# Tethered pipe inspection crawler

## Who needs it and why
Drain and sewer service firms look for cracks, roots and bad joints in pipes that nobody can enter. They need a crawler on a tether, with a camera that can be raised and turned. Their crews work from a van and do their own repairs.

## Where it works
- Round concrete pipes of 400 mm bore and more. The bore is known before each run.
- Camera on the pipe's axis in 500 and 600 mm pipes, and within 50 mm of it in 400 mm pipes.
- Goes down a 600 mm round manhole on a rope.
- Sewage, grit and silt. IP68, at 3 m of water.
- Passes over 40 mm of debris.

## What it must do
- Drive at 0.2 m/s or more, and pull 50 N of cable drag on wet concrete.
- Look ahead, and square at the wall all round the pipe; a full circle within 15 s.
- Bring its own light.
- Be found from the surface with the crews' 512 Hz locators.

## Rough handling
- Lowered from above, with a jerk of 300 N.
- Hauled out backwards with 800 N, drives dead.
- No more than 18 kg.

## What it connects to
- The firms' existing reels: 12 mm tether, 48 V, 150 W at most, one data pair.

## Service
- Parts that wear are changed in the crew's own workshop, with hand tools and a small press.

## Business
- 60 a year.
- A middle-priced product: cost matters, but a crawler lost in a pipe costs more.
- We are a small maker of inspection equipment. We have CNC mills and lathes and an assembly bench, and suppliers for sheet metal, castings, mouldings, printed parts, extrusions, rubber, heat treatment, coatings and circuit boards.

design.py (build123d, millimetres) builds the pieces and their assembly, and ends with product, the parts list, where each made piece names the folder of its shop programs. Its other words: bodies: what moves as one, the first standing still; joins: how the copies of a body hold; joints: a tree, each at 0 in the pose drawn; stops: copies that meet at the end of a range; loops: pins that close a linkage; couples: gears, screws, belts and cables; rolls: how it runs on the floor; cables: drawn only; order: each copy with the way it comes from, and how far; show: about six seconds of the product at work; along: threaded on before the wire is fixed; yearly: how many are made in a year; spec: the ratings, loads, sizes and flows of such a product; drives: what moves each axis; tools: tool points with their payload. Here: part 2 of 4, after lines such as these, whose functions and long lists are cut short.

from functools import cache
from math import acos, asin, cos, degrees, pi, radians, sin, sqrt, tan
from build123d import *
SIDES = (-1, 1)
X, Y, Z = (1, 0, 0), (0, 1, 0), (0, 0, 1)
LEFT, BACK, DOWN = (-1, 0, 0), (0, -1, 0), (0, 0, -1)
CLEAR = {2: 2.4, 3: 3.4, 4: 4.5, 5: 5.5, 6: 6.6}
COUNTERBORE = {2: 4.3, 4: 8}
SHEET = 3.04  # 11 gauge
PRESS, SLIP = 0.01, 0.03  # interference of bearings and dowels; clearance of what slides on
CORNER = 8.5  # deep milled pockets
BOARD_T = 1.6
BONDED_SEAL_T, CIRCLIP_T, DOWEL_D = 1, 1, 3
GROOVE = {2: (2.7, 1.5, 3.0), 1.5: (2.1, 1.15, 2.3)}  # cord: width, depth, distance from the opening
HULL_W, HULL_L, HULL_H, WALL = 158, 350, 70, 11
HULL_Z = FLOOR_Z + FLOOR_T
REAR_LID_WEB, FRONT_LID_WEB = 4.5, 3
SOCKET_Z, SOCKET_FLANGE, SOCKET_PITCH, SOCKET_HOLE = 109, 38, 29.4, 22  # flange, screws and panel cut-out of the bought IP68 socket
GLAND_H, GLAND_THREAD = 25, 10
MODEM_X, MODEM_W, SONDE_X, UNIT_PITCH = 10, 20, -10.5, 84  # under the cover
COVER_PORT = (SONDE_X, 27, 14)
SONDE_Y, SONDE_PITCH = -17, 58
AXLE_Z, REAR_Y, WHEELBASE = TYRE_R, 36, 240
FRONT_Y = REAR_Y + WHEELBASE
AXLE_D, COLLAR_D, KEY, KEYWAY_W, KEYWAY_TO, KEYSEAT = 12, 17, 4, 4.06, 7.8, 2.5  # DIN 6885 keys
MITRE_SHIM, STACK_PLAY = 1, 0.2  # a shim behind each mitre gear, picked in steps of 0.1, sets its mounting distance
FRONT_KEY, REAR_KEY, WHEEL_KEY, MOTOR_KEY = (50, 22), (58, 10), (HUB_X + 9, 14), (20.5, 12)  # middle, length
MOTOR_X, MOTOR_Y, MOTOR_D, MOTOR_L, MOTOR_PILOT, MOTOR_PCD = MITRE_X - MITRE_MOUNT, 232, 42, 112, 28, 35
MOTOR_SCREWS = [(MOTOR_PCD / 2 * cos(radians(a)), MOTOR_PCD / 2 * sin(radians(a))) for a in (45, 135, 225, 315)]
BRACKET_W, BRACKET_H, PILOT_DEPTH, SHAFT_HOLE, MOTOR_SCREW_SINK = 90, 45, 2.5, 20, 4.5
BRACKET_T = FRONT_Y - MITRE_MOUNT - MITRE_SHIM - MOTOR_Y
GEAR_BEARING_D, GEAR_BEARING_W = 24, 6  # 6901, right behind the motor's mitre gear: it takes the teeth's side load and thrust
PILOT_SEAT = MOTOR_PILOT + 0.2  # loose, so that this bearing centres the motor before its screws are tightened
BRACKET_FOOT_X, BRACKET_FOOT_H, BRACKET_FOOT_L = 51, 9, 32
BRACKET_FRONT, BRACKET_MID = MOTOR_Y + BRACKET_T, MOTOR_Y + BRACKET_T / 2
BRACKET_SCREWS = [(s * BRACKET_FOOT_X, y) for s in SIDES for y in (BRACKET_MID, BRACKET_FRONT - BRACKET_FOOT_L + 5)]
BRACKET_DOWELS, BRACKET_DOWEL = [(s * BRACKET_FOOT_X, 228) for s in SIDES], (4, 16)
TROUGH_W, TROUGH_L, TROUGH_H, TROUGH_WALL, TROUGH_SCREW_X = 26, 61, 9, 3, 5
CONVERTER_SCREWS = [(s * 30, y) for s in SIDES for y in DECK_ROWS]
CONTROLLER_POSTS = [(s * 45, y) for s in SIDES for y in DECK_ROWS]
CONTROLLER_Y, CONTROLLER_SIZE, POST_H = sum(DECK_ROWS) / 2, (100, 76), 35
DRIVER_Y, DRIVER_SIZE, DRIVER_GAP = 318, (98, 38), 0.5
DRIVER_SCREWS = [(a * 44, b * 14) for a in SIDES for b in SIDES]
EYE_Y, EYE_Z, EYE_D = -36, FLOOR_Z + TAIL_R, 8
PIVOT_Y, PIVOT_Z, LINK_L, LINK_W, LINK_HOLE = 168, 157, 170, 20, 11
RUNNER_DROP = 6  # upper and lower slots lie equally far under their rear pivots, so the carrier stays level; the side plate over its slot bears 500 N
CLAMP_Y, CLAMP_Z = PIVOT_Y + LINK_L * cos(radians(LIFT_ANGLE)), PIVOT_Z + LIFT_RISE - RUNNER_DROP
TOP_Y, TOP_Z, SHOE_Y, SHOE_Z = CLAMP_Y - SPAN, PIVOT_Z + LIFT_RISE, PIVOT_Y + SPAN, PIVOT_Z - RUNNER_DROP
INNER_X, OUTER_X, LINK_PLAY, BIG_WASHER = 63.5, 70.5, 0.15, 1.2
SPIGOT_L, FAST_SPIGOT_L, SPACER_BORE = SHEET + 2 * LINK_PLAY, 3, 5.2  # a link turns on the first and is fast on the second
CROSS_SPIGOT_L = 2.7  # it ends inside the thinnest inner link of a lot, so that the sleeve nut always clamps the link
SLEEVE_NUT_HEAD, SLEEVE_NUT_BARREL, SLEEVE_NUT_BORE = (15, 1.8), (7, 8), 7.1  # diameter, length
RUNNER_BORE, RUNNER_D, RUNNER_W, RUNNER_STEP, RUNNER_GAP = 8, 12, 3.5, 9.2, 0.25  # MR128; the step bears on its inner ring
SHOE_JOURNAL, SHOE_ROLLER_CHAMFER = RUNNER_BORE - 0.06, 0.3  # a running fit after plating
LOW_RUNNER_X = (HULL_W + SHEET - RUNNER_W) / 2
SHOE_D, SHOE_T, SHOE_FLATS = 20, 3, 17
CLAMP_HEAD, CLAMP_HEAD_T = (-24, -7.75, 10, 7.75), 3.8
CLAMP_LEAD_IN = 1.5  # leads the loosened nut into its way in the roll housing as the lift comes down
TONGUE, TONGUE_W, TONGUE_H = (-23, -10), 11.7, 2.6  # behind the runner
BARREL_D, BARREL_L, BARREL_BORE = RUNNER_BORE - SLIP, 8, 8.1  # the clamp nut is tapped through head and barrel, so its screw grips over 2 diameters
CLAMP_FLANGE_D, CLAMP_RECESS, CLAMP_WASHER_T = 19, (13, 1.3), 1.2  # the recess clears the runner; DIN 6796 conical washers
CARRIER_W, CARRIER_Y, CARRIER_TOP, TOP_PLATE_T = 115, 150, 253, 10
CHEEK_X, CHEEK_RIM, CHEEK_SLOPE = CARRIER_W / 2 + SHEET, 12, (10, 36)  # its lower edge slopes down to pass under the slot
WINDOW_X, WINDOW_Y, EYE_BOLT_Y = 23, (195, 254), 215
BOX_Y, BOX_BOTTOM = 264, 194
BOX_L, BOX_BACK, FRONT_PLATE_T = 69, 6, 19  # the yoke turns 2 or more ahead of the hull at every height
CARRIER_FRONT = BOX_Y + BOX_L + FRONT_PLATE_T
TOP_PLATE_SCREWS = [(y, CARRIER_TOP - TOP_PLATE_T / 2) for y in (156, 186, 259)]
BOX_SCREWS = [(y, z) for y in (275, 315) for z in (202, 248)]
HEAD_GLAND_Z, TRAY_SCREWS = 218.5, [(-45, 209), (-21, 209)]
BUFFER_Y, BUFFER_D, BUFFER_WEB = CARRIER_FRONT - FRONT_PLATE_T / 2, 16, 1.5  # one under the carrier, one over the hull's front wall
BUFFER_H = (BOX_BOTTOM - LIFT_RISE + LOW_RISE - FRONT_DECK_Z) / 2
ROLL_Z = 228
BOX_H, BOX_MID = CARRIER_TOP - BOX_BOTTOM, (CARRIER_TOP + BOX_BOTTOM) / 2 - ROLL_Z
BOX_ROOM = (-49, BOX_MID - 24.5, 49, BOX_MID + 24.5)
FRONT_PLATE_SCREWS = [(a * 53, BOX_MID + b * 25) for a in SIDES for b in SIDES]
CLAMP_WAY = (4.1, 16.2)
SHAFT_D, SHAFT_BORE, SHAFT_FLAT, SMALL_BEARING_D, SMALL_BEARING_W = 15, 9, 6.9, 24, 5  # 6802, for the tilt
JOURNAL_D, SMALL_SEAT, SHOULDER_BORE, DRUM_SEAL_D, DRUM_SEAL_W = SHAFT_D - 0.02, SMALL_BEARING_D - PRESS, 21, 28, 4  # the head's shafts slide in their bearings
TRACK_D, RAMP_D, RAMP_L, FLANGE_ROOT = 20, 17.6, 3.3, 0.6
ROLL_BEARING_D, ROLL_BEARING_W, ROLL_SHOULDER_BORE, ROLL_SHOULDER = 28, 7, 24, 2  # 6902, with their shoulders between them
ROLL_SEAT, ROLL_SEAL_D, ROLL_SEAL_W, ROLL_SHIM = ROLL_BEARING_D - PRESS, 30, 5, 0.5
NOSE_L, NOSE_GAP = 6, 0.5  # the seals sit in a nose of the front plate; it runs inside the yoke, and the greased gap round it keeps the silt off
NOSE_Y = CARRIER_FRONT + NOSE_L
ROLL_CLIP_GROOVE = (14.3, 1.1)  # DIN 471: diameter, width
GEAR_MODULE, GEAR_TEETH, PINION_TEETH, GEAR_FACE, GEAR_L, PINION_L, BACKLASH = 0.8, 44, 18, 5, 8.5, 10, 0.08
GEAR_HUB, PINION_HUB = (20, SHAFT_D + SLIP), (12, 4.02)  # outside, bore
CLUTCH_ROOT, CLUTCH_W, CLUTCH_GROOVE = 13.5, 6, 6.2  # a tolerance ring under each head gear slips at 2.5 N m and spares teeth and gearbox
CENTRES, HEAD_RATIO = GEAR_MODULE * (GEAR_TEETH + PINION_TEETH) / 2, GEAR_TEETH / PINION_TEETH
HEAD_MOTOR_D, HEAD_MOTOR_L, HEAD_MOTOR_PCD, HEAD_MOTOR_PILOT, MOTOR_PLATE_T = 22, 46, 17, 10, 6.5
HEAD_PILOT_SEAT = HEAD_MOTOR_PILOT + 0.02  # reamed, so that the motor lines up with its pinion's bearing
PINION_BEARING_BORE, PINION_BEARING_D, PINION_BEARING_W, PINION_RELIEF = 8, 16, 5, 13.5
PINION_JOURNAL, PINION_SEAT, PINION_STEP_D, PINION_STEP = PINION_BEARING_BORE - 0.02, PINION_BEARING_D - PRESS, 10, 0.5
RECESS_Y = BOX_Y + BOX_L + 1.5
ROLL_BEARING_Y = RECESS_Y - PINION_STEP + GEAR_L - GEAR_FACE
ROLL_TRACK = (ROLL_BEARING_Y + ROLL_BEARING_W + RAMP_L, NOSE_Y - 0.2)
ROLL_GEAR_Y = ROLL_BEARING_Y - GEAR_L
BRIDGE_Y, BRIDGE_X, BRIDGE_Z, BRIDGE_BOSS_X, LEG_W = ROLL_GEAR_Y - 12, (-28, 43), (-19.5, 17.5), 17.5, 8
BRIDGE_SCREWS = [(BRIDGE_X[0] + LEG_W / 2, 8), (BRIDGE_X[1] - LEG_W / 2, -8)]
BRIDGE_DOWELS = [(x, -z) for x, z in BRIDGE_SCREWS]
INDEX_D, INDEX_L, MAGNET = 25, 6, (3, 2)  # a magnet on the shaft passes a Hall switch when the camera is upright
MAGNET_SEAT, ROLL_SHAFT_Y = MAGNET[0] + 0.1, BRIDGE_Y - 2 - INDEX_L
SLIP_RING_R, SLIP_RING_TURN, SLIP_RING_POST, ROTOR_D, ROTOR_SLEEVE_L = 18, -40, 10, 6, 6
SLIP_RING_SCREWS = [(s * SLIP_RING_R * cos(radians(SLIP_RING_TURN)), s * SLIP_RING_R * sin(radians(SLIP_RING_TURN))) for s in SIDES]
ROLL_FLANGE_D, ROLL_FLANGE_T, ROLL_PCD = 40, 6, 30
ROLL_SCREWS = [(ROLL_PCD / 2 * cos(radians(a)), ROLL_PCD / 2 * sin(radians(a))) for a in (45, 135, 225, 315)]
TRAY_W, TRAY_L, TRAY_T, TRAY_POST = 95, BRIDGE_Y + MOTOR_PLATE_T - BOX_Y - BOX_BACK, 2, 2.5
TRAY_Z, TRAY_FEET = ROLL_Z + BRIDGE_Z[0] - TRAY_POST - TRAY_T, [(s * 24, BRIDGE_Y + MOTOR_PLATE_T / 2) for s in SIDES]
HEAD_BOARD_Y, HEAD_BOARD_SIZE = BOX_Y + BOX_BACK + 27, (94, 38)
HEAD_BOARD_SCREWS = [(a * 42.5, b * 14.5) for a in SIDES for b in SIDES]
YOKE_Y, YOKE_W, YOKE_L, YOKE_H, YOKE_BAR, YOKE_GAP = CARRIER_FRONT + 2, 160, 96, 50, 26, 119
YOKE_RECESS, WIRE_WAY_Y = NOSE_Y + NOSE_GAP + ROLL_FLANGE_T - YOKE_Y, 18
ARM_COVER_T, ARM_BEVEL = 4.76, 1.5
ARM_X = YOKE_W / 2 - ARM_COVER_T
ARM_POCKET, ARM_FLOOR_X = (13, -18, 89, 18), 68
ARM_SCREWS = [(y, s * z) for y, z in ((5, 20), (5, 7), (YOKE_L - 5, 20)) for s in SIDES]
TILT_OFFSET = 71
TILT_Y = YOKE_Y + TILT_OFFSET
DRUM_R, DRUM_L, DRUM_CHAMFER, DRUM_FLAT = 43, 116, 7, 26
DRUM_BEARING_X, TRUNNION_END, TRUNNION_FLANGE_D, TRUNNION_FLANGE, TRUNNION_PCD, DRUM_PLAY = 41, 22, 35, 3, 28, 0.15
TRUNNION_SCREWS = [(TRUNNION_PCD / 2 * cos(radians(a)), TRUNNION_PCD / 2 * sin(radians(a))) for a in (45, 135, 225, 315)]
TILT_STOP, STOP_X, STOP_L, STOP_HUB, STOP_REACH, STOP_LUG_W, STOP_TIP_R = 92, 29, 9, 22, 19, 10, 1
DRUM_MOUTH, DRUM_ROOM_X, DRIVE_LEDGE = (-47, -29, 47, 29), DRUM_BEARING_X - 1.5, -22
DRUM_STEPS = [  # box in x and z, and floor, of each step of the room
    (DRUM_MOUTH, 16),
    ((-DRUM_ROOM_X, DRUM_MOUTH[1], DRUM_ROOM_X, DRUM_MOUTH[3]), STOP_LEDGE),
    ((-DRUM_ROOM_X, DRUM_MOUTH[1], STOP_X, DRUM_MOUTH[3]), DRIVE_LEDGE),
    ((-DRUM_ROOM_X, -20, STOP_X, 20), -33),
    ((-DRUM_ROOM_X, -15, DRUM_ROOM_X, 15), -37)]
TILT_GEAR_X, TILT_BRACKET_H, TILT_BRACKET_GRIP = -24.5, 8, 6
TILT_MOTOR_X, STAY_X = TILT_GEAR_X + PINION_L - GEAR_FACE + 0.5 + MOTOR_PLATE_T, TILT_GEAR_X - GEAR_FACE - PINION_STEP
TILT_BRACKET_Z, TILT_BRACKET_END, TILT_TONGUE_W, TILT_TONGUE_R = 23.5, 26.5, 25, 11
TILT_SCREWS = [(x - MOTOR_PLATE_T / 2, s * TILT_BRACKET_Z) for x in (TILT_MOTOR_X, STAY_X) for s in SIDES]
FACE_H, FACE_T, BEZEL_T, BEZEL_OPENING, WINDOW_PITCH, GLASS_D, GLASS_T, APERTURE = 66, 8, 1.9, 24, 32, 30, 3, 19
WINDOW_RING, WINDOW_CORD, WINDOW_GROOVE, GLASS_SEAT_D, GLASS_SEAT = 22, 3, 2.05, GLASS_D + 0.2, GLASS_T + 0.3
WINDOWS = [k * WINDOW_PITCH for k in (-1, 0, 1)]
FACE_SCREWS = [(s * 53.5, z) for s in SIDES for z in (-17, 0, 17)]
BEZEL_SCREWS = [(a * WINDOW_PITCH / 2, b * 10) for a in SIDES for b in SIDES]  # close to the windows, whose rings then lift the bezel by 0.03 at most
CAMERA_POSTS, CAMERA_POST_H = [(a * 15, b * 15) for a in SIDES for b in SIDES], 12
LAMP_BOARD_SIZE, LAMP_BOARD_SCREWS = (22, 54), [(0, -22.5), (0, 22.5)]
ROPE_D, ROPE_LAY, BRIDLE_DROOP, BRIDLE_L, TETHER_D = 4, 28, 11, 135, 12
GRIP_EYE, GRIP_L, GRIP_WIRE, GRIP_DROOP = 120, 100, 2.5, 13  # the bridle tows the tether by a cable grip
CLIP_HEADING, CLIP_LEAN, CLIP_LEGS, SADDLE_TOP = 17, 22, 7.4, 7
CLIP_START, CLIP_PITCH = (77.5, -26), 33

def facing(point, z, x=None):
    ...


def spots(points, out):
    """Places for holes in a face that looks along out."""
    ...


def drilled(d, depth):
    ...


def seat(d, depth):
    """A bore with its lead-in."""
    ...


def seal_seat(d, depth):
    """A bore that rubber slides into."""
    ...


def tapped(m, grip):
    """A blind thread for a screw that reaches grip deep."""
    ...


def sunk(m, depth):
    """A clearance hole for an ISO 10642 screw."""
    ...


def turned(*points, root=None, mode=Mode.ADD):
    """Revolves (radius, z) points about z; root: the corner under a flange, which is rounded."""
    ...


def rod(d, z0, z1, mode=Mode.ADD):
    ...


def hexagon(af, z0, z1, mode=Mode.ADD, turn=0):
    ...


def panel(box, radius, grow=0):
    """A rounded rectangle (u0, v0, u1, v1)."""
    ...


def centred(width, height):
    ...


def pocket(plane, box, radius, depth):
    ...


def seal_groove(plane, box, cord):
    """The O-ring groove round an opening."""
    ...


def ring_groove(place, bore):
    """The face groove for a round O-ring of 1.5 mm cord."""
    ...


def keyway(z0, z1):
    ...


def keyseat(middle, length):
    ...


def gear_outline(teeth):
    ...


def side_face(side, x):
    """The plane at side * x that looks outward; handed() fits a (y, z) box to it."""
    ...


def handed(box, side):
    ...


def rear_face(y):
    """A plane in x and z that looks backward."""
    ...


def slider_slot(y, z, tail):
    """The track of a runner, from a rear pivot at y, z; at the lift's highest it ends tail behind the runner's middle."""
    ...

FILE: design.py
def make_motor_bracket():
    """Drawn in x and height above the floor plate; z runs backward from its front face. The long feet take the mitre gears' tipping moment."""
    height, half, toe = AXLE_Z - HULL_Z, BRACKET_W / 2, BRACKET_FOOT_X + 5
    with BuildPart() as bracket:
        with BuildSketch() as outline:
            Rectangle(BRACKET_W, BRACKET_H, align=(Align.CENTER, Align.MIN))
            Rectangle(2 * toe, BRACKET_FOOT_H, align=(Align.CENTER, Align.MIN))
            fillet(outline.vertices().group_by(Axis.Y)[-1], 10)
        extrude(amount=BRACKET_T)
        with Locations(*[(s * (half + toe) / 2, 0, 0) for s in SIDES]):
            Box(toe - half, BRACKET_FOOT_H, BRACKET_FOOT_L, align=(Align.CENTER, Align.MIN, Align.MIN))
        with Locations(*[(s * MOTOR_X, height, BRACKET_T) for s in SIDES]):
            seat(PILOT_SEAT, PILOT_DEPTH)
            drilled(SHAFT_HOLE, BRACKET_T)
        with spots([(s * MOTOR_X, height, 0) for s in SIDES], DOWN):
            seat(GEAR_BEARING_D - PRESS, GEAR_BEARING_W)
        with spots([(s * MOTOR_X + u, height + v, 0) for s in SIDES for u, v in MOTOR_SCREWS], DOWN):
            drilled(CLEAR[4], BRACKET_T)
            drilled(COUNTERBORE[4], MOTOR_SCREW_SINK)
        with spots([(x, BRACKET_FOOT_H, BRACKET_FRONT - y) for x, y in BRACKET_SCREWS], Y):
            drilled(CLEAR[4], BRACKET_FOOT_H)
        with spots([(x, BRACKET_FOOT_H, BRACKET_FRONT - y) for x, y in BRACKET_DOWELS], Y):
            drilled(BRACKET_DOWEL[0] + SLIP, BRACKET_FOOT_H)
        with spots([(s * TROUGH_SCREW_X, BRACKET_H, BRACKET_T / 2) for s in SIDES], Y):
            tapped(3, 8 - TROUGH_WALL)
    return bracket.part


def make_cable_trough():
    """Carries the four cables of the driver board over the mitre gears."""
    with BuildPart() as trough:
        Box(TROUGH_W, TROUGH_L, TROUGH_H, align=(Align.CENTER, Align.MIN, Align.MIN))
        with Locations((0, 0, TROUGH_WALL)):
            Box(TROUGH_W - 2 * TROUGH_WALL, TROUGH_L, TROUGH_H, align=(Align.CENTER, Align.MIN, Align.MIN), mode=Mode.SUBTRACT)
        with spots([(s * TROUGH_SCREW_X, BRACKET_T / 2, TROUGH_WALL) for s in SIDES], Z):
            sunk(3, TROUGH_WALL)
    return trough.part


def make_drive_motor():
    with BuildPart() as motor:
        turned((0, -MOTOR_L), (17, -MOTOR_L), (17, -102), (19.5, -102), (19.5, -48), (MOTOR_D / 2, -48), (MOTOR_D / 2, 0), (MOTOR_PILOT / 2, 0), (MOTOR_PILOT / 2, 2), (AXLE_D / 2 + 0.05, 2), (AXLE_D / 2 + 0.05, -14), (0, -14))
        with Locations(*MOTOR_SCREWS):
            drilled(4, 8)
    return motor.part


def make_drive_shaft():
    with BuildPart() as shaft:
        rod(AXLE_D - 0.02, -13.9, 29)
        keyseat(*MOTOR_KEY)
    return shaft.part


def make_axle_shim():
    with BuildPart() as shim:
        add(make_ring(AXLE_D + 0.1, 20, MITRE_SHIM))
        keyway(0, MITRE_SHIM)
    return shim.part


def make_key(length):
    with BuildPart() as key:
        with BuildSketch(Plane((AXLE_D / 2 - KEYSEAT, 0, 0), Z, X)):
            SlotOverall(length, KEY)
        extrude(amount=KEY)
    return key.part


# ---------------------------------------------------------------- lift and carrier

def make_link():
    with BuildPart() as link:
        with BuildSketch():
            SlotCenterToCenter(LINK_L, LINK_W)
            with GridLocations(LINK_L / 2, 0, 3, 1):
                Circle(LINK_HOLE / 2, mode=Mode.SUBTRACT)
        extrude(amount=SHEET)
    return link.part


def spacer(d, length, spigot=SPIGOT_L, back=0, hole=SPACER_BORE):
    """A pivot spacer with the spigot for a link; back: a second one, which the other link is clamped on. Its screw is tightened to 4 N m."""
    r, bore, end = LINK_HOLE / 2 - 0.04, hole / 2, length + spigot
    start = [(bore, -back), (r - 0.3, -back), (r, 0.3 - back), (r, 0)] if back else [(bore, 0)]
    with BuildPart() as part:
        turned(*start, (d / 2, 0), (d / 2, length), (r, length), (r, end - 0.3), (r - 0.3, end), (bore, end))
    return part.part


def make_base_spacer():
    return spacer(LINK_W, HULL_W / 2 - INNER_X - SHEET - LINK_PLAY, hole=SLEEVE_NUT_BORE)


def make_top_spacer():
    return spacer(LINK_W, OUTER_X - LINK_PLAY - CHEEK_X)


def make_cross_spacer():
    return spacer(16, OUTER_X - LINK_PLAY - INNER_X - SHEET, back=CROSS_SPIGOT_L, hole=SLEEVE_NUT_BORE)


SHOE_X = LOW_RUNNER_X - RUNNER_GAP


def make_clamp_spacer():
    """A bush, pressed into the inner link, that turns on the clamp nut's barrel; z from the face that squeezes the cheek."""
    bore, flange, spigot, link = BARREL_BORE / 2, CLAMP_FLANGE_D / 2, LINK_HOLE / 2 + 0.025, INNER_X - CHEEK_X
    recess, depth, end = CLAMP_RECESS[0] / 2, CLAMP_RECESS[1], link + FAST_SPIGOT_L
    with BuildPart() as part:
        turned((bore, depth), (recess, depth), (recess, 0), (flange, 0), (flange, link), (spigot, link), (spigot, end - 0.3), (spigot - 0.3, end), (bore, end))
    return part.part


def make_clamp_nut():
    """Its barrel carries the upper runner. Its tongue is lower than the cheek is thick, so the screw squeezes the cheek; the tongue's tail is the lift's upper stop."""
    r, step = BARREL_D / 2, RUNNER_STEP / 2
    with BuildPart() as nut:
        extrude(panel(CLAMP_HEAD, 2), -CLAMP_HEAD_T)
        chamfer(nut.edges().group_by(Axis.Z)[0], CLAMP_LEAD_IN)
        with BuildSketch():
            with Locations((sum(TONGUE) / 2, 0)):
                SlotOverall(TONGUE[1] - TONGUE[0], TONGUE_W)
        extrude(amount=TONGUE_H)
        turned((0, 0), (step, 0), (step, RUNNER_GAP), (r, RUNNER_GAP), (r, BARREL_L - 0.25), (r - 0.25, BARREL_L), (0, BARREL_L))
        Hole(5 / 2)
    return nut.part


def make_shoe_spacer():
    return spacer(15, SHOE_X - OUTER_X - SHEET, FAST_SPIGOT_L)


def make_slide_shoe():
    """Screwed fast to the outer link. It carries the lower runner, and its head keeps that in the side plate's slot."""
    journal, step, head = SHOE_JOURNAL / 2, RUNNER_STEP / 2, RUNNER_W + 2 * RUNNER_GAP
    with BuildPart() as shoe:
        turned((5 / 2, 0), (journal - 0.2, 0), (journal, 0.2), (journal, head - RUNNER_GAP), (step, head - RUNNER_GAP), (step, head), (SHOE_D / 2, head), (SHOE_D / 2, head + SHOE_T), (5 / 2, head + SHOE_T))
        Box(SHOE_FLATS, 2 * SHOE_D, 4 * SHOE_D, mode=Mode.INTERSECT)
    return shoe.part


def make_shoe_roller():
    """The lower runner. It turns on the shoe's journal in waterproof grease."""
    with BuildPart() as roller:
        rod(RUNNER_D, 0, RUNNER_W)
        Hole(RUNNER_BORE / 2)
        chamfer(roller.edges().filter_by(GeomType.CIRCLE), SHOE_ROLLER_CHAMFER)
    return roller.part


def make_cheek():
    """Drawn in y and z from the upper rear pivot."""
    rear, front, top, bottom = CARRIER_Y - TOP_Y, CARRIER_FRONT - TOP_Y, CARRIER_TOP - TOP_Z, BOX_BOTTOM - TOP_Z
    box, under_slot = BOX_Y - TOP_Y, -CHEEK_RIM - RUNNER_DROP
    with BuildPart() as cheek:
        with BuildSketch():
            with BuildLine():
                FilletPolyline((rear, top), (rear, -CHEEK_RIM), (CHEEK_SLOPE[0], -CHEEK_RIM), (CHEEK_SLOPE[1], under_slot), (box - 3, under_slot), (box, bottom), (front, bottom), (front, top),
                               radius=(3, 12, 20, 20, 4, 3, 2, 2), close=True)
            make_face()
            Circle(5.3 / 2, mode=Mode.SUBTRACT)
            with Locations(*[(y - TOP_Y, z - TOP_Z) for y, z in TOP_PLATE_SCREWS + BOX_SCREWS]):
                Circle(CLEAR[3] / 2, mode=Mode.SUBTRACT)
            slider_slot(0, 0, -TONGUE[0])
        extrude(amount=SHEET)
    return cheek.part


def make_top_plate():
    with BuildPart() as plate:
        Box(CARRIER_W, BOX_Y - CARRIER_Y, TOP_PLATE_T, align=(Align.CENTER, Align.MIN, Align.MIN))
        for side in SIDES:
            extrude(panel(handed((WINDOW_X, WINDOW_Y[0] - CARRIER_Y, CARRIER_W, WINDOW_Y[1] - CARRIER_Y), side), 3.5), TOP_PLATE_T, mode=Mode.SUBTRACT)
            with spots([(side * CARRIER_W / 2, y - CARRIER_Y, TOP_PLATE_T / 2) for y, _ in TOP_PLATE_SCREWS], (side, 0, 0)):
                tapped(3, 5)
        extrude(panel((-48, 6, 48, 39), CORNER), TOP_PLATE_T - 3, mode=Mode.SUBTRACT)  # lightening
        with Locations((0, EYE_BOLT_Y - CARRIER_Y)):
            Hole(8 / 2)
    return plate.part


# ---------------------------------------------------------------- roll drive; origins lie on the roll axis

def box_blank(length):
    """The section that the roll housing and its front plate share, with the ways for the clamp nuts."""
    with Locations((0, 0, BOX_MID)):
        Box(CARRIER_W, length, BOX_H, align=(Align.CENTER, Align.MIN, Align.CENTER))
    with Locations(*[(s * CARRIER_W / 2, 0, CLAMP_Z - ROLL_Z) for s in SIDES]):
        Box(2 * CLAMP_WAY[0], length, CLAMP_WAY[1], align=(Align.CENTER, Align.MIN, Align.CENTER), mode=Mode.SUBTRACT)


def front_face(y):
    """A plane in x and z that looks forward; its u runs to the left."""
    return Plane((0, y, 0), LEFT, Y)


def make_roll_housing():
    with BuildPart() as housing:
        box_blank(BOX_L)
        pocket(front_face(BOX_L), BOX_ROOM, CORNER, BOX_L - BOX_BACK)
        seal_groove(front_face(BOX_L), BOX_ROOM, 1.5)
        with spots([(x, BOX_L, z) for x, z in FRONT_PLATE_SCREWS], Y):
            tapped(3, 25 - FRONT_PLATE_T)
        with spots([(0, 0, HEAD_GLAND_Z - ROLL_Z)], BACK):
            drilled(16, BOX_BACK)
        with spots([(x, 0, z - ROLL_Z) for x, z in TRAY_SCREWS], BACK):
            drilled(CLEAR[4], BOX_BACK)
        for side in SIDES:
            with spots([(side * CARRIER_W / 2, y - BOX_Y, z - ROLL_Z) for y, z in BOX_SCREWS], (side, 0, 0)):
                tapped(3, 5)
    return housing.part


def make_front_plate():
    recess = RECESS_Y - BOX_Y - BOX_L
    with BuildPart() as plate:
        box_blank(FRONT_PLATE_T)
        pocket(rear_face(0), BOX_ROOM, CORNER, recess)
        with BuildSketch(front_face(FRONT_PLATE_T)):
            Circle(ROLL_FLANGE_D / 2 - NOSE_GAP)
        extrude(amount=NOSE_L)
        with spots([(0, FRONT_PLATE_T + NOSE_L, 0)], Y):
            seal_seat(ROLL_SEAL_D, 2 * ROLL_SEAL_W)
            drilled(ROLL_SEAT, NOSE_Y - ROLL_BEARING_Y)
            drilled(ROLL_SHOULDER_BORE, FRONT_PLATE_T + NOSE_L)
        with spots([(CENTRES, recess, 0)], BACK):
            seat(PINION_SEAT, PINION_BEARING_W)
            drilled(PINION_RELIEF, PINION_BEARING_W + PINION_STEP)
        with spots([(0, BUFFER_Y - BOX_Y - BOX_L, BOX_BOTTOM - ROLL_Z)], DOWN):
            tapped(3, 6 - BUFFER_WEB)
        with spots([(x, recess, z) for x, z in BRIDGE_SCREWS], BACK):
            tapped(3, BRIDGE_Y + 25 - RECESS_Y)
        with spots([(x, recess, z) for x, z in BRIDGE_DOWELS], BACK):
            drilled(DOWEL_D - PRESS, 5.5)
        with spots([(x, FRONT_PLATE_T, z) for x, z in FRONT_PLATE_SCREWS], Y):
            sunk(3, FRONT_PLATE_T)
    return plate.part


def motor_mount(centre, out):
    """Pilot and counterbored screw holes for a head gearmotor, from the pinion's side of its plate."""
    with spots([centre], out):
        drilled(HEAD_PILOT_SEAT, MOTOR_PLATE_T)
    with spots([Vector(centre) + Vector(0, 0, s * HEAD_MOTOR_PCD / 2) for s in SIDES], out):
        drilled(CLEAR[2], MOTOR_PLATE_T)
        drilled(COUNTERBORE[2], 2.5)


def make_bridge():
    length, boss = RECESS_Y - BRIDGE_Y, ROLL_BEARING_W + ROLL_SHOULDER
    with BuildPart() as bridge:
        extrude(rear_face(0) * panel((BRIDGE_X[0], BRIDGE_Z[0], BRIDGE_X[1], BRIDGE_Z[1]), 2), -length)
        for x, floor in ((BRIDGE_X[0] + LEG_W, boss), (BRIDGE_BOSS_X, MOTOR_PLATE_T)):
            with Locations((x, floor, 0)):
                Box(BRIDGE_X[1] - LEG_W - x, length, BOX_H, align=(Align.MIN, Align.MIN, Align.CENTER), mode=Mode.SUBTRACT)
        with spots([(0, 0, 0)], BACK):
            seat(ROLL_SEAT, ROLL_BEARING_W)
            drilled(ROLL_SHOULDER_BORE, boss)
        motor_mount((CENTRES, MOTOR_PLATE_T, 0), Y)
        with spots([(x, 0, z) for x, z in SLIP_RING_SCREWS], BACK):
            drilled(3, boss)
        with spots([(x, 0, z) for x, z in BRIDGE_SCREWS], BACK):
            drilled(CLEAR[3], length)
        with spots([(x, length, z) for x, z in BRIDGE_DOWELS], Y):
            drilled(DOWEL_D + SLIP, 5.5)
        with spots([(x, y - BRIDGE_Y, BRIDGE_Z[0]) for x, y in TRAY_FEET], DOWN):
            tapped(3, 10 - TRAY_T - TRAY_POST)
    return bridge.part


def shaft_groove(root, z0, z1):
    turned((root / 2, z0), (SHAFT_D, z0), (SHAFT_D, z1), (root / 2, z1), mode=Mode.SUBTRACT)


def clutch_groove(z):
    """(root diameter, from, to) of the groove for the tolerance ring of a head gear that begins at z."""
    return CLUTCH_ROOT, z + (GEAR_L - CLUTCH_GROOVE) / 2, z + (GEAR_L + CLUTCH_GROOVE) / 2


def clip_groove(z, side=-1):
    """The same for a circlip that stands on that side of what its face holds at z."""
    back = z + side * CIRCLIP_T
    return ROLL_CLIP_GROOVE[0], *sorted((back, back - side * ROLL_CLIP_GROOVE[1]))


ROLL_CLIP_Z = BRIDGE_Y - ROLL_SHIM - ROLL_SHAFT_Y
ROLL_GROOVES = [clip_groove(ROLL_CLIP_Z), clutch_groove(ROLL_GEAR_Y - ROLL_SHAFT_Y)]
GEAR_SLEEVE_L = ROLL_GEAR_Y - BRIDGE_Y - ROLL_BEARING_W - STACK_PLAY


def make_gear_sleeve():
    """Keeps the roll gear in mesh while it slips."""
    bore = SHAFT_D / 2 + 0.05
    with BuildPart() as sleeve:
        turned((bore + 0.3, 0), (9.25, 0), (9.25, GEAR_SLEEVE_L), (bore, GEAR_SLEEVE_L), (bore, 0.3))
    return sleeve.part


def make_roll_shaft():
    """Its shoulder takes a blow on the camera straight into the front bearing."""
    r, bore, track, flange = JOURNAL_D / 2, SHAFT_BORE / 2, TRACK_D / 2, ROLL_FLANGE_D / 2 - SLIP
    end, shoulder = YOKE_Y + YOKE_RECESS - ROLL_SHAFT_Y, ROLL_BEARING_Y + ROLL_BEARING_W - ROLL_SHAFT_Y
    with BuildPart() as shaft:
        turned((bore, 0), (r - 0.5, 0), (r, 0.8), (r, shoulder), (RAMP_D / 2, shoulder), (track, ROLL_TRACK[0] - ROLL_SHAFT_Y),
               (track, end - ROLL_FLANGE_T), (flange, end - ROLL_FLANGE_T), (flange, end - 0.5), (flange - 0.5, end), (bore + 0.5, end), (bore, end - 0.5), root=(track, end - ROLL_FLANGE_T))
        for groove in ROLL_GROOVES:
            shaft_groove(*groove)
        with Locations((SHAFT_FLAT, 0, INDEX_L / 2)):
            Box(2, SHAFT_D, 4, align=(Align.MIN, Align.CENTER, Align.CENTER), mode=Mode.SUBTRACT)
        with Locations(*ROLL_SCREWS):
            Hole(4 / 2, end)
    return shaft.part


def make_index_collar():
    with BuildPart() as collar:
        rod(INDEX_D, 0, INDEX_L)
        with Locations((0, 0, INDEX_L)):
            seat(SHAFT_D + SLIP, INDEX_L)
        with spots([(INDEX_D / 2, 0, INDEX_L / 2)], X):
            drilled(3, INDEX_D / 2)
        with spots([(-INDEX_D / 2, 0, INDEX_L / 2)], LEFT):
            drilled(MAGNET_SEAT, MAGNET[1] + 0.2)
        with spots([(MAGNET[1] + 0.2 - INDEX_D / 2, 0, INDEX_L / 2)], LEFT):
            Cone(0, MAGNET_SEAT / 2, 0.3 * MAGNET_SEAT, align=(Align.CENTER, Align.CENTER, Align.MAX), mode=Mode.SUBTRACT)
    return collar.part


def make_head_gear():
    """The hub's end bears on a bearing's inner ring or on a circlip."""
    hub, bore = GEAR_HUB
    with BuildPart() as gear:
        extrude(gear_outline(GEAR_TEETH), GEAR_FACE)
        turned((0, GEAR_FACE), (hub / 2, GEAR_FACE), (hub / 2, GEAR_L - 1.1), (hub / 2 - 1.1, GEAR_L), (0, GEAR_L))
        with Locations((0, 0, GEAR_L)):
            seat(bore, GEAR_L)
    return gear.part


SET_SCREW_Z = (GEAR_FACE + PINION_L) / 2


def make_pinion():
    """Its hub sits on the motor's shaft, and the journal beyond its teeth in a bearing."""
    (hub, bore), step, journal, end = PINION_HUB, PINION_STEP_D / 2, PINION_JOURNAL / 2, -PINION_STEP - PINION_BEARING_W
    with BuildPart() as gear:
        extrude(gear_outline(PINION_TEETH), GEAR_FACE)
        rod(hub, GEAR_FACE, PINION_L)
        turned((0, end), (journal - 0.4, end), (journal, end + 0.4), (journal, -PINION_STEP), (step, -PINION_STEP), (step, 0), (0, 0))
        with Locations((0, 0, PINION_L)):
            seat(bore, PINION_L - end)
        with spots([(hub / 2, 0, SET_SCREW_Z)], X):
            drilled(3, hub / 2)
    return gear.part


def make_head_motor():
    with BuildPart() as motor:
        turned((0, -HEAD_MOTOR_L), (10, -HEAD_MOTOR_L), (10, -41), (HEAD_MOTOR_D / 2, -41), (HEAD_MOTOR_D / 2, 0), (HEAD_MOTOR_PILOT / 2, 0), (HEAD_MOTOR_PILOT / 2, 2), (2.03, 2), (2.03, -6), (0, -6))
        with Locations(*[(s * HEAD_MOTOR_PCD / 2, 0) for s in SIDES]):
            drilled(2, 5)
    return motor.part

def make_head_motor_shaft():
    with BuildPart() as shaft:
        rod(4, -5.9, 17)
        with Locations((1.5, 0, 8)):
            Box(1, 4, 9, align=(Align.MIN, Align.CENTER, Align.MIN), mode=Mode.SUBTRACT)
    return shaft.part


def make_slip_ring():
    with BuildPart() as stator:
        with BuildSketch():
            SlotCenterToCenter(2 * SLIP_RING_R, 8, rotation=SLIP_RING_TURN)
            Circle(9)
            with Locations(*SLIP_RING_SCREWS):
                Circle(1.6, mode=Mode.SUBTRACT)
        extrude(amount=2)
        rod(15.5, 2, 22)
        rod(ROTOR_D + 0.1, 0, 12, Mode.SUBTRACT)
    return stator.part


def make_board_tray():
    """From the back wall's inner face; z from its underside. It hangs under the bridge, and its upstand is screwed to the back wall."""
    y0, top = BOX_Y + BOX_BACK, TRAY_T + TRAY_POST
    posts = [(x, HEAD_BOARD_Y - y0 + y) for x, y in HEAD_BOARD_SCREWS]
    with BuildPart() as tray:
        Box(TRAY_W + 1, TRAY_L, TRAY_T, align=(Align.CENTER, Align.MIN, Align.MIN))
        with Locations((-(TRAY_W + 1) / 2, 0, 0)):
            Box(32, 7, 9, align=(Align.MIN, Align.MIN, Align.MIN))
        with Locations(*posts):
            rod(6, 0, top)
            Hole(3 / 2, top)
        with Locations(*[(x, y - y0) for x, y in TRAY_FEET]):
            rod(6, 0, top)
            Hole(CLEAR[3] / 2, top)
        with spots([(x, 0, z - TRAY_Z) for x, z in TRAY_SCREWS], BACK):
            drilled(4, 7)
    return tray.part


# ---------------------------------------------------------------- yoke and camera drum

YOKE_POCKETS = [(s * 36 - 14, t * 14.5 - 7.5, s * 36 + 14, t * 14.5 + 7.5) for s in SIDES for t in SIDES]  # lightening


def make_yoke():
    with BuildPart() as yoke:
        Box(2 * ARM_X, YOKE_L, YOKE_H, align=(Align.CENTER, Align.MIN, Align.CENTER))
        fillet(yoke.edges().filter_by(Axis.X).group_by(Axis.Y)[-1], 6)
        pocket(Plane.XY.offset(YOKE_H / 2), (-YOKE_GAP / 2, YOKE_BAR, YOKE_GAP / 2, 2 * YOKE_L), CORNER, YOKE_H)
        with spots([(0, 0, 0)], BACK):
            seat(ROLL_FLANGE_D, YOKE_RECESS)
            drilled(SHAFT_BORE, WIRE_WAY_Y + SHAFT_BORE / 2 + 1)
        ring_groove(facing((0, YOKE_RECESS, 0), BACK), 14)
        with spots([(x, YOKE_BAR, z) for x, z in ROLL_SCREWS], Y):
            drilled(CLEAR[4], YOKE_BAR)
            drilled(COUNTERBORE[4], 5)
        for box in YOKE_POCKETS:
            pocket(front_face(YOKE_BAR), box, 5, YOKE_BAR - 3)
        for side in SIDES:
            out, face = (side, 0, 0), side_face(side, ARM_X)
            pocket(face, handed(ARM_POCKET, side), CORNER, ARM_X - ARM_FLOOR_X)
            seal_groove(face, handed(ARM_POCKET, side), 1.5)
            with spots([(side * ARM_X, y, z) for y, z in ARM_SCREWS], out):
                tapped(3, 10 - ARM_COVER_T)
            with spots([(side * ARM_FLOOR_X, TILT_OFFSET, 0)], out):
                seal_seat(TRACK_D, ARM_FLOOR_X - YOKE_GAP / 2)
            with spots([(side * ARM_FLOOR_X, TILT_OFFSET + y, z) for y, z in TRUNNION_SCREWS], out):
                tapped(3, 5)
        with spots([(ARM_FLOOR_X, WIRE_WAY_Y, 0)], X):
            drilled(SHAFT_BORE, ARM_FLOOR_X)
    return yoke.part


def make_arm_cover():
    with BuildPart() as cover:
        with BuildSketch() as outline:
            Rectangle(YOKE_L, YOKE_H, align=(Align.MIN, Align.CENTER))
            fillet(outline.vertices().group_by(Axis.X)[-1], 6)
            fillet(outline.vertices().group_by(Axis.X)[0], 2)
            with Locations(*ARM_SCREWS):
                Circle(CLEAR[3] / 2, mode=Mode.SUBTRACT)
        extrude(amount=ARM_COVER_T)
        chamfer(cover.faces().sort_by(Axis.Z)[-1].outer_wire().edges(), ARM_BEVEL)
    return cover.part


TRUNNION_RING_X = (ARM_FLOOR_X + YOKE_GAP / 2) / 2
TRUNNION_SHOULDER = DRUM_BEARING_X + SMALL_BEARING_W + DRUM_PLAY
TRUNNION_TRACK = (TRUNNION_SHOULDER + RAMP_L, TRUNNION_RING_X - GROOVE[1.5][0] / 2)
TRUNNION_GROOVES = [clip_groove(-TILT_GEAR_X), clutch_groove(-TILT_GEAR_X), clip_groove(GEAR_L - TILT_GEAR_X, 1)]


def make_trunnion():
    """z is the distance from the drum's middle. The left one carries the gear in its grooves, the right one the stop arm on its flat."""
    r, pilot, bore, shoulder, end = JOURNAL_D / 2, (TRACK_D - SLIP) / 2, SHAFT_BORE / 2, TRUNNION_SHOULDER, ARM_FLOOR_X + TRUNNION_FLANGE
    a, b, root, flange = TRUNNION_RING_X - GROOVE[1.5][0] / 2, TRUNNION_RING_X + GROOVE[1.5][0] / 2, TRACK_D / 2 - GROOVE[1.5][1], TRUNNION_FLANGE_D / 2
    with BuildPart() as trunnion:
        turned((bore, TRUNNION_END + 1), (bore + 1, TRUNNION_END), (r - 0.5, TRUNNION_END), (r, TRUNNION_END + 0.8), (r, shoulder), (RAMP_D / 2, shoulder), (pilot, TRUNNION_TRACK[0]),
               (pilot, a), (root, a), (root, b), (pilot, b), (pilot, ARM_FLOOR_X), (flange, ARM_FLOOR_X), (flange, end), (bore + 2, end), (bore, end - 2), root=(pilot, ARM_FLOOR_X))
        for groove in TRUNNION_GROOVES:
            shaft_groove(*groove)
        with Locations((SHAFT_FLAT, 0, STOP_X + STOP_L / 2)):
            Box(2, SHAFT_D, 5, align=(Align.MIN, Align.CENTER, Align.CENTER), mode=Mode.SUBTRACT)
        with Locations(*TRUNNION_SCREWS):
            Hole(CLEAR[3] / 2, end)
    return trunnion.part


def make_stop_arm():
    with BuildPart() as arm:
        with BuildSketch() as outline:
            Circle(STOP_HUB / 2)
            Rectangle(STOP_REACH, STOP_LUG_W, align=(Align.MIN, Align.CENTER))
            fillet(outline.vertices().group_by(Axis.X)[-2], 3.5)
            fillet(outline.vertices().group_by(Axis.X)[-1], STOP_TIP_R)
        extrude(amount=STOP_L)
        with Locations((0, 0, STOP_L)):
            seat(SHAFT_D + SLIP, STOP_L)
        with spots([(STOP_REACH, 0, STOP_L / 2)], X):
            drilled(5, STOP_REACH)
    return arm.part


def make_drum():
    with BuildPart() as drum:
        Cylinder(DRUM_R, DRUM_L, rotation=(0, 90, 0))
        chamfer(drum.edges().filter_by(GeomType.CIRCLE), DRUM_CHAMFER)
        face = front_face(DRUM_FLAT)
        split(bisect_by=face, keep=Keep.BOTTOM)
        for box, floor in DRUM_STEPS:
            pocket(face, handed(box, -1), CORNER, DRUM_FLAT - floor)
        seal_groove(face, DRUM_MOUTH, 1.5)
        for side in SIDES:
            with spots([(side * DRUM_L / 2, 0, 0)], (side, 0, 0)):
                seal_seat(DRUM_SEAL_D, 2 * DRUM_SEAL_W)
                drilled(SMALL_SEAT, DRUM_L / 2 - DRUM_BEARING_X)
                drilled(SHOULDER_BORE, DRUM_L / 2)
        with spots([(x, DRUM_FLAT, z) for x, z in FACE_SCREWS], Y):
            tapped(3, 16 - FACE_T - BEZEL_T)
        with spots([(x, DRIVE_LEDGE, z) for x, z in TILT_SCREWS], Y):
            tapped(3, TILT_BRACKET_GRIP)
    return drum.part


def drive_plate():
    """What the tilt bracket and the pinion stay share: a bar across the drum's ledges, with a tongue between them. The origin is on the tilt axis."""
    top = DRIVE_LEDGE + TILT_BRACKET_H
    half = [(top, TILT_BRACKET_END), (DRIVE_LEDGE, TILT_BRACKET_END), (DRIVE_LEDGE, TILT_TONGUE_W / 2), (-CENTRES - TILT_TONGUE_R, TILT_TONGUE_W / 2)]
    with BuildSketch(Plane.YZ, mode=Mode.PRIVATE) as outline:
        with BuildLine():
            FilletPolyline(*half, *[(y, -z) for y, z in half[::-1]], radius=(0.5, 0.5, 2.5, TILT_TONGUE_R, TILT_TONGUE_R, 2.5, 0.5, 0.5), close=True)
        make_face()
    extrude(outline.sketch, MOTOR_PLATE_T, dir=LEFT)
    with spots([(-MOTOR_PLATE_T / 2, top, s * TILT_BRACKET_Z) for s in SIDES], Y):
        drilled(CLEAR[3], TILT_BRACKET_H)


def make_tilt_bracket():
    """From the motor's face. The hollow in its edge lets the gear on to the trunnion."""
    with BuildPart() as bracket:
        drive_plate()
        motor_mount((-MOTOR_PLATE_T, -CENTRES, 0), LEFT)
        with spots([(0, 0, 0)], X):
            drilled(GEAR_MODULE * (GEAR_TEETH + 3), MOTOR_PLATE_T)
    return bracket.part


def make_pinion_stay():
    """Holds the tilt pinion's bearing; from the face beside the teeth."""
    with BuildPart() as stay:
        drive_plate()
        with spots([(0, -CENTRES, 0)], X):
            seat(PINION_SEAT, PINION_BEARING_W)
            drilled(PINION_RELIEF, MOTOR_PLATE_T)
    return stay.part


def make_face_plate():
    with BuildPart() as plate:
        extrude(panel(centred(DRUM_L, FACE_H), 11), FACE_T)
        with Locations(*[(x, 0, FACE_T) for x in WINDOWS]):
            drilled(APERTURE, FACE_T)
            drilled(GLASS_SEAT_D, GLASS_SEAT)
        with BuildSketch(Plane.XY.offset(FACE_T - GLASS_SEAT)):
            with Locations(*[(x, 0) for x in WINDOWS]):
                Circle(GLASS_SEAT_D / 2)
                Circle(WINDOW_RING / 2, mode=Mode.SUBTRACT)
        extrude(amount=-WINDOW_GROOVE, mode=Mode.SUBTRACT)
        with Locations(*FACE_SCREWS):
            Hole(CLEAR[3] / 2)
        with spots([(x, y, FACE_T) for x, y in BEZEL_SCREWS], Z):
            tapped(3, 6 - BEZEL_T)
        with spots([(x, y, 0) for x, y in CAMERA_POSTS + [(s * WINDOW_PITCH + x, y) for s in SIDES for x, y in LAMP_BOARD_SCREWS]], DOWN):
            tapped(3, 4.5)
    return plate.part


def make_bezel():
    with BuildPart() as bezel:
        with BuildSketch():
            RectangleRounded(DRUM_L, FACE_H, 11)
            with Locations(*[(x, 0) for x in WINDOWS]):
                Circle(BEZEL_OPENING / 2, mode=Mode.SUBTRACT)
            with Locations(*FACE_SCREWS, *BEZEL_SCREWS):
                Circle(CLEAR[3] / 2, mode=Mode.SUBTRACT)
        extrude(amount=BEZEL_T)
    return bezel.part


def make_camera():
    """From the front of its board; it looks along z."""
    with BuildPart() as camera:
        extrude(panel(centred(38, 38), 2), -BOARD_T)
        with Locations(*CAMERA_POSTS):
            Hole(1.6)
        with Locations((0, 0, -BOARD_T - 2)):
            Box(22, 22, 4)
        with Locations((0, 0, 2.5)):
            Box(17, 17, 5)
        turned((0, 5), (6, 5), (6, 12), (7, 12), (7, 16), (5, 16), (4, 15), (0, 15.8))
    return camera.part


# ---------------------------------------------------------------- circuit boards

def bare_board(size, holes):
    with BuildPart() as board:
        with BuildSketch():
            RectangleRounded(*size, 2)
            with Locations(*holes):
                Circle(1.6, mode=Mode.SUBTRACT)
        extrude(amount=BOARD_T)
    return board.part


CONTROLLER_HOLES = [(x, y - CONTROLLER_Y) for x, y in CONTROLLER_POSTS]


def make_controller_board():
    return bare_board(CONTROLLER_SIZE, CONTROLLER_HOLES)


def make_driver_board():
    return bare_board(DRIVER_SIZE, DRIVER_SCREWS)


def make_head_board():
    return bare_board(HEAD_BOARD_SIZE, HEAD_BOARD_SCREWS)


def make_lamp_board():
    return bare_board(LAMP_BOARD_SIZE, LAMP_BOARD_SCREWS)


# ---------------------------------------------------------------- bought units

def make_socket():
    with BuildPart() as socket:
        extrude(panel(centred(SOCKET_FLANGE, SOCKET_FLANGE), 3), 3)
        rod(27, 3, 17)
        rod(SOCKET_HOLE - 0.2, -18, 0)
        with GridLocations(SOCKET_PITCH, SOCKET_PITCH, 2, 2):
            Hole(1.6)
        rod(21, 7, 17, Mode.SUBTRACT)
    return socket.part


def make_plug():
    with BuildPart() as plug:
        turned((13.5, 7), (16, 7), (16.5, 7.5), (16.5, 15), (15.5, 15.5), (15.5, 25), (14, 27), (12, 27), (12, 48), (10, 48), (10, 50), (11, 50), (11, 66), (10, 71), (7.5, 75), (6, 75), (6, 60), (0, 60),
               (0, 8), (10.4, 8), (10.4, 17), (13.5, 17))
        hexagon(22.2, 50, 60)
        with PolarLocations(16.7, 48):
            with Locations((0, 0, 11)):
                Box(1.2, 1.2, 9, rotation=(0, 0, 45), mode=Mode.SUBTRACT)
    return plug.part


def make_rear_lamp():
    with BuildPart() as lamp:
        turned((0, -20), (5, -20), (5, 0), (12, 0), (12, 3.5), (11, 5), (9, 5.5), (8, 5), (8, 2), (0, 2))
    return lamp.part


def make_rear_lens():
    with BuildPart() as lens:
        turned((0, 2), (8, 2), (8, 4.6), (6, 5.8), (3, 6.6), (0, 6.8))
    return lens.part


def make_gland():
    with BuildPart() as gland:
        turned((4, -GLAND_THREAD), (8, -GLAND_THREAD), (8, 9), (9.3, 9), (9.3, GLAND_H - 3), (8.6, GLAND_H - 1), (7, GLAND_H), (4, GLAND_H))
        hexagon(19, 0, 4)
        hexagon(19, 9, 14.5, turn=20)
        rod(8, -GLAND_THREAD, GLAND_H, Mode.SUBTRACT)
    return gland.part


def make_grommet():
    r = COVER_PORT[2] / 2
    with BuildPart() as grommet:
        turned((r - 2, -2), (r - 0.3, -2), (r + 0.7, -0.5), (r + 0.7, 0), (r, 0), (r, REAR_LID_WEB), (r + 2, REAR_LID_WEB), (r + 1.5, REAR_LID_WEB + 1.5), (r - 2, REAR_LID_WEB + 1.5))
    return grommet.part


def make_test_valve():
    with BuildPart() as valve:
        turned((0, -8), (4, -8), (4, 4), (4.5, 4), (4.5, 10), (3.5, 11), (0, 11))
        hexagon(10, 0, 3)
    return valve.part


def make_eye_bolt():
    with BuildPart() as eye:
        turned((0, -10), (4, -10), (4, 0), (10.5, 0), (10.5, 5), (8, 7), (0, 7))
        with BuildSketch(Plane.XY.offset(4)):
            Ellipse(6.5, 10.2)
        with BuildSketch(Plane.XY.offset(13)):
            Ellipse(5.3, 16)
        loft()
        with Locations((0, 0, 23.5)):
            Torus(14.5, 5, rotation=(0, 90, 0))
    return eye.part


def footed_box(width, length, height, flange, holes):
    with BuildPart() as unit:
        extrude(panel(centred(*flange), 2), 2)
        extrude(panel(centred(width, length), 2), height)
        with Locations(*holes):
            Hole(CLEAR[3] / 2)
    return unit.part


def make_converter():
    return footed_box(72, 54, 29, (72, 74), [(x, y - CONTROLLER_Y) for x, y in CONVERTER_SCREWS])


def make_modem():
    return footed_box(MODEM_W, UNIT_PITCH - 10, 36, (MODEM_W, UNIT_PITCH + 8), [(0, s * UNIT_PITCH / 2) for s in SIDES])


def make_sonde():
    with BuildPart() as sonde:
        add(footed_box(12, SONDE_PITCH - 12, 8, (12, SONDE_PITCH + 8), [(0, s * SONDE_PITCH / 2) for s in SIDES]))
        with Locations((0, 0, 14)):
            Cylinder(9, SONDE_PITCH - 10, rotation=(90, 0, 0))
    return sonde.part


def make_thermal_pad():
    with BuildPart() as pad:
        Box(56, 14, DRIVER_GAP + 0.1, align=(Align.CENTER, Align.CENTER, Align.MIN))
    return pad.part


def make_buffer():
    with BuildPart() as buffer:
        turned((1.6, 0), (BUFFER_D / 2, 0), (BUFFER_D / 2 - 0.5, BUFFER_H), (3.2, BUFFER_H), (3.2, BUFFER_WEB), (1.6, BUFFER_WEB))
    return buffer.part


def make_cable_grip():
    """Along x from the middle of the rope that its eye hangs on."""
    eye, side = (ROPE_D + GRIP_WIRE) / 2 + 0.02, (TETHER_D + GRIP_WIRE) / 2 + 0.2
    with BuildPart() as grip:
        with BuildLine() as loop:
            FilletPolyline((GRIP_EYE + 8, side), (25, side), (8, eye), (0, eye), radius=15)
            ThreePointArc((0, eye), (-eye, 0), (0, -eye))
            FilletPolyline((0, -eye), (8, -eye), (25, -side), (GRIP_EYE + 8, -side), radius=15)
        with BuildSketch(Plane((GRIP_EYE + 8, side, 0), z_dir=X)):
            Circle(GRIP_WIRE / 2)
        sweep(path=loop.wire())
        with BuildSketch(Plane.YZ.offset(GRIP_EYE)):
            Circle(TETHER_D / 2 + 1.2)
            Circle(TETHER_D / 2, mode=Mode.SUBTRACT)
        extrude(amount=GRIP_L)
    return grip.part


def clip_place(side, k):
    """A rope clip: x along the rope, z along its legs."""
    a = radians(CLIP_HEADING)
    point = (side * (CLIP_START[0] - k * CLIP_PITCH * sin(a)), CLIP_START[1] - k * CLIP_PITCH * cos(a), 0)
    return facing(point, (-side * cos(a), sin(a), 0), (-side * sin(a), -cos(a), 0)) * Rot(-side * CLIP_LEAN, 0, 0)


STRAND = ROPE_D / 2 + 0.02


def make_bridle():
    """Six strands in a right-hand lay; drawn level, from the line through the two eyes."""
    middle, loop = HULL_W / 2 + SHEET / 2, 3.9
    on = lambda k, along, inward: (clip_place(1, k) * Pos(along, 0, inward)).position
    right = [on(1, 32, -STRAND), on(0, -8, -STRAND), Vector(middle + loop, -11), Vector(middle + loop, 0), Vector(middle - loop, 0), Vector(middle - loop, -12),
             on(0, -6, STRAND), on(1, 8, STRAND), Vector(24, -BRIDLE_L)]
    corners, radii = right + [Vector(-p.X, p.Y, p.Z) for p in right[::-1]], [6, 6, loop - 0.05, loop - 0.05, 6, 6, 12, 36]
    with BuildPart() as bridle:
        with BuildLine() as path:
            here = corners[0]
            for before, corner, after, radius in zip(corners, corners[1:], corners[2:], radii + radii[::-1]):
                into, onward = (corner - before).normalized(), (after - corner).normalized()
                reach = radius * tan(radians(into.get_angle(onward)) / 2)
                Line(here, corner - into * reach)
                here = TangentArc(corner - into * reach, corner + onward * reach, tangent=into) @ 1
            Line(here, corners[-1])
        with BuildSketch(mode=Mode.PRIVATE) as strands:
            with BuildLine():
                for k in range(6):
                    ThreePointArc(*[Vector(share * ROPE_D, 0).rotate(Axis.Z, 60 * k + a) for share, a in ((0.38, -30), (0.5, 0), (0.38, 30))])
            make_face()
        rope, across, twist, sections = path.wire(), Vector(Z), 20, []
        count = round(360 / twist * rope.length / ROPE_LAY)
        for k in range(count + 1):
            along = rope % (k / count)
            across = (across - along * across.dot(along)).normalized()
            sections.append(facing(rope @ (k / count), along, across) * Rot(0, 0, twist * k) * strands.face())
        loft(sections)
    return bridle.part


def make_clip_bolt():
    crown = CLIP_LEGS / 2 - 1.5 - ROPE_D / 2 - STRAND
    with BuildPart() as bolt:
        with BuildLine():
            Line((0, -CLIP_LEGS / 2, 16), (0, -CLIP_LEGS / 2, crown))
            ThreePointArc((0, -CLIP_LEGS / 2, crown), (0, 0, crown - CLIP_LEGS / 2), (0, CLIP_LEGS / 2, crown))
            Line((0, CLIP_LEGS / 2, crown), (0, CLIP_LEGS / 2, 16))
        with BuildSketch(Plane((0, -CLIP_LEGS / 2, 16))):
            Circle(1.5)
        sweep()
    return bolt.part


def make_clip_saddle():
    with BuildPart() as saddle:
        with BuildSketch(Plane.XY.offset(1)):
            SlotCenterToCenter(CLIP_LEGS, 7.5, rotation=90)
        extrude(amount=SADDLE_TOP - 1)
        with Locations((0, 0, STRAND)):
            Cylinder(ROPE_D / 2, 10, rotation=(0, 90, 0), mode=Mode.SUBTRACT)
        Box(10, ROPE_D, 2 * STRAND, mode=Mode.SUBTRACT)
        with GridLocations(0, CLIP_LEGS, 1, 2):
            Hole(1.55)
    return saddle.part


# ---------------------------------------------------------------- standard parts

def make_ring(bore, outside, width):
    with BuildPart() as ring:
        rod(outside, 0, width)
        rod(bore, 0, width, Mode.SUBTRACT)
    return ring.part


def make_race(free, fit, width):
    """A bearing's ring, with broken edges on the diameter that fits."""
    edge = fit / 2 + (0.3 if free > fit else -0.3)
    with BuildPart() as race:
        turned((free / 2, 0), (edge, 0), (fit / 2, 0.3), (fit / 2, width - 0.3), (edge, width), (free / 2, width))
    return race.part


def make_disc(d, thickness):
    with BuildPart() as disc:
        rod(d, 0, thickness)
    return disc.part


@cache
def make_screw(kind, m, length):
    r = m / 2
    shank = [(0, -length), (r - 0.12 * m, -length), (r, 0.12 * m - length)]
    with BuildPart() as screw:
        if kind == "cap":
            head, top, key = {2: 3.8, 3: 5.5, 4: 7, 5: 8.5, 6: 10}[m] / 2, m, {2: 1.5, 3: 2.5, 4: 3, 5: 4, 6: 5}[m]
            turned(*shank, (r, 0), (head, 0), (head, 0.9 * m), (head - 0.08 * m, m), (0, m))
        elif kind == "button":
            head, top, key = 0.95 * m, 0.55 * m, {3: 2, 4: 2.5, 5: 3}[m]
            turned(*shank, (r, 0), (head, 0), (head, 0.08 * m), (0.86 * m, 0.22 * m), (0.65 * m, 0.42 * m), (0.4 * m, top), (0, top))
        elif kind == "sunk":
            top, key = 0, {3: 2, 4: 2.5}[m]
            turned(*shank, (r, -0.62 * m), (1.12 * m, 0), (0, 0))
        else:
            top, key = 0, m / 2
            turned(*shank, (r, 0), (0, 0))
        hexagon(key, top - 0.45 * m, top, Mode.SUBTRACT)
    return screw.part


def make_nut(m, af, height, collar=0):
    with BuildPart() as nut:
        hexagon(af, 0, height)
        turned((0, 0), (af / 2, 0), (0.58 * af, 0.1 * m), (0.58 * af, height - 0.1 * m), (af / 2, height), (0, height), mode=Mode.INTERSECT)
        if collar:
            turned((0, height), (0.47 * af, height), (0.4 * af, height + collar), (0, height + collar))
        rod(m, 0, height + collar, Mode.SUBTRACT)
    return nut.part


def make_sleeve_nut():
    """From under its flat head; the barrel points down."""
    (head, top), (barrel, length) = SLEEVE_NUT_HEAD, SLEEVE_NUT_BARREL
    with BuildPart() as nut:
        turned((0, 0), (5 / 2, 0), (5 / 2, -length), (barrel / 2, -length), (barrel / 2, 0), (head / 2, 0), (head / 2, top - 0.6), (head / 2 - 0.6, top), (0, top))
        hexagon(4, 0, top, Mode.SUBTRACT)
    return nut.part


def make_post(length, stud):
    with BuildPart() as post:
        hexagon(5.5, 0, length)
        rod(3, -stud, 0)
        rod(3, length - 7, length, Mode.SUBTRACT)
    return post.part


def make_circlip(bore, outside, thickness, gap):
    with BuildPart() as clip:
        add(make_ring(bore, outside, thickness))
        Box(outside, gap, 2 * thickness, align=(Align.MIN, Align.CENTER, Align.CENTER), mode=Mode.SUBTRACT)
    return clip.part


def make_lip_seal(bore, outside, width):
    """Its back is at z = 0; its open side and main lip look along z, at the water, whose pressure closes the lip."""
    r, case = bore / 2, outside / 2 + 0.1  # the rubber case is made oversize
    with BuildPart() as seal:
        turned((r, 0), (case, 0), (case, width), (case - 1, width), (case - 1, 1.5), (r + 1, 1.5), (r + 1, width - 0.5), (r, width - 0.5), (r, width - 1.2), (r + 0.4, width / 2), (r, 0.6))
    return seal.part


def make_o_ring(bore, cord):
    with BuildPart() as ring:
        Torus((bore + cord) / 2, cord / 2)
    return ring.part


def make_laid_ring(box, cord):
    """An O-ring as it lies in the groove round an opening; z = 0 is the sealing face."""
    _, depth, away = GROOVE[cord]
    path = (Pos(0, 0, cord / 2 - depth) * panel(box, CORNER, away)).wire()
    with BuildPart() as ring:
        with BuildSketch(Plane(path @ 0, z_dir=path % 0)):
            Circle(cord / 2)
        sweep(path=path)
    return ring.part


# ---------------------------------------------------------------- places

WHEELS = [(s, y) for y in (FRONT_Y, REAR_Y) for s in SIDES]  # front left, front right, rear left, rear right
FRONTS, REARS = WHEELS[:2], WHEELS[2:]
RING_SEAT = 1.5 / 2 - GROOVE[1.5][1]  # a 1.5 mm O-ring's middle, from the face that it seals
FACE_Y = TILT_Y + DRUM_FLAT
TROUGH_Z = HULL_Z + BRACKET_H
CONTROLLER_Z, DRIVER_Z, HEAD_BOARD_Z = HULL_Z + POST_H, HULL_Z + DRIVER_GAP, TRAY_Z + TRAY_T + TRAY_POST
BRIDLE = Pos(0, EYE_Y, EYE_Z) * Rot(BRIDLE_DROOP, 0, 0)
CLIPS = [BRIDLE * clip_place(s, k) for s in SIDES for k in (0, 1)]
GRIP = facing((BRIDLE * Pos(0, -BRIDLE_L)).position, X, (0, -cos(radians(GRIP_DROOP)), -sin(radians(GRIP_DROOP))))
PINION_TURN = Rot(0, 0, 90)  # four and a half teeth: a gap faces the gear, and the set screw stands clear
ROLL_MOTOR = facing((CENTRES, BRIDGE_Y, ROLL_Z), Y, X)
TILT_MOTOR = facing((TILT_MOTOR_X, TILT_Y - CENTRES, ROLL_Z), LEFT, Y)
HEAD_MOTORS = (ROLL_MOTOR, TILT_MOTOR)
PINIONS = [place * PINION_TURN * Pos(0, 0, MOTOR_PLATE_T + 0.5 + PINION_L) * Rot(180, 0, 0) for place in HEAD_MOTORS]
PINION_BEARINGS = [place * Pos(0, 0, -PINION_STEP - PINION_BEARING_W) for place in PINIONS]
HEAD_GEARS = [facing((0, ROLL_GEAR_Y, ROLL_Z), Y, Z), facing((TILT_GEAR_X, TILT_Y, ROLL_Z), LEFT, Y)]
INDEX = facing((0, ROLL_SHAFT_Y, ROLL_Z), Y, Z)
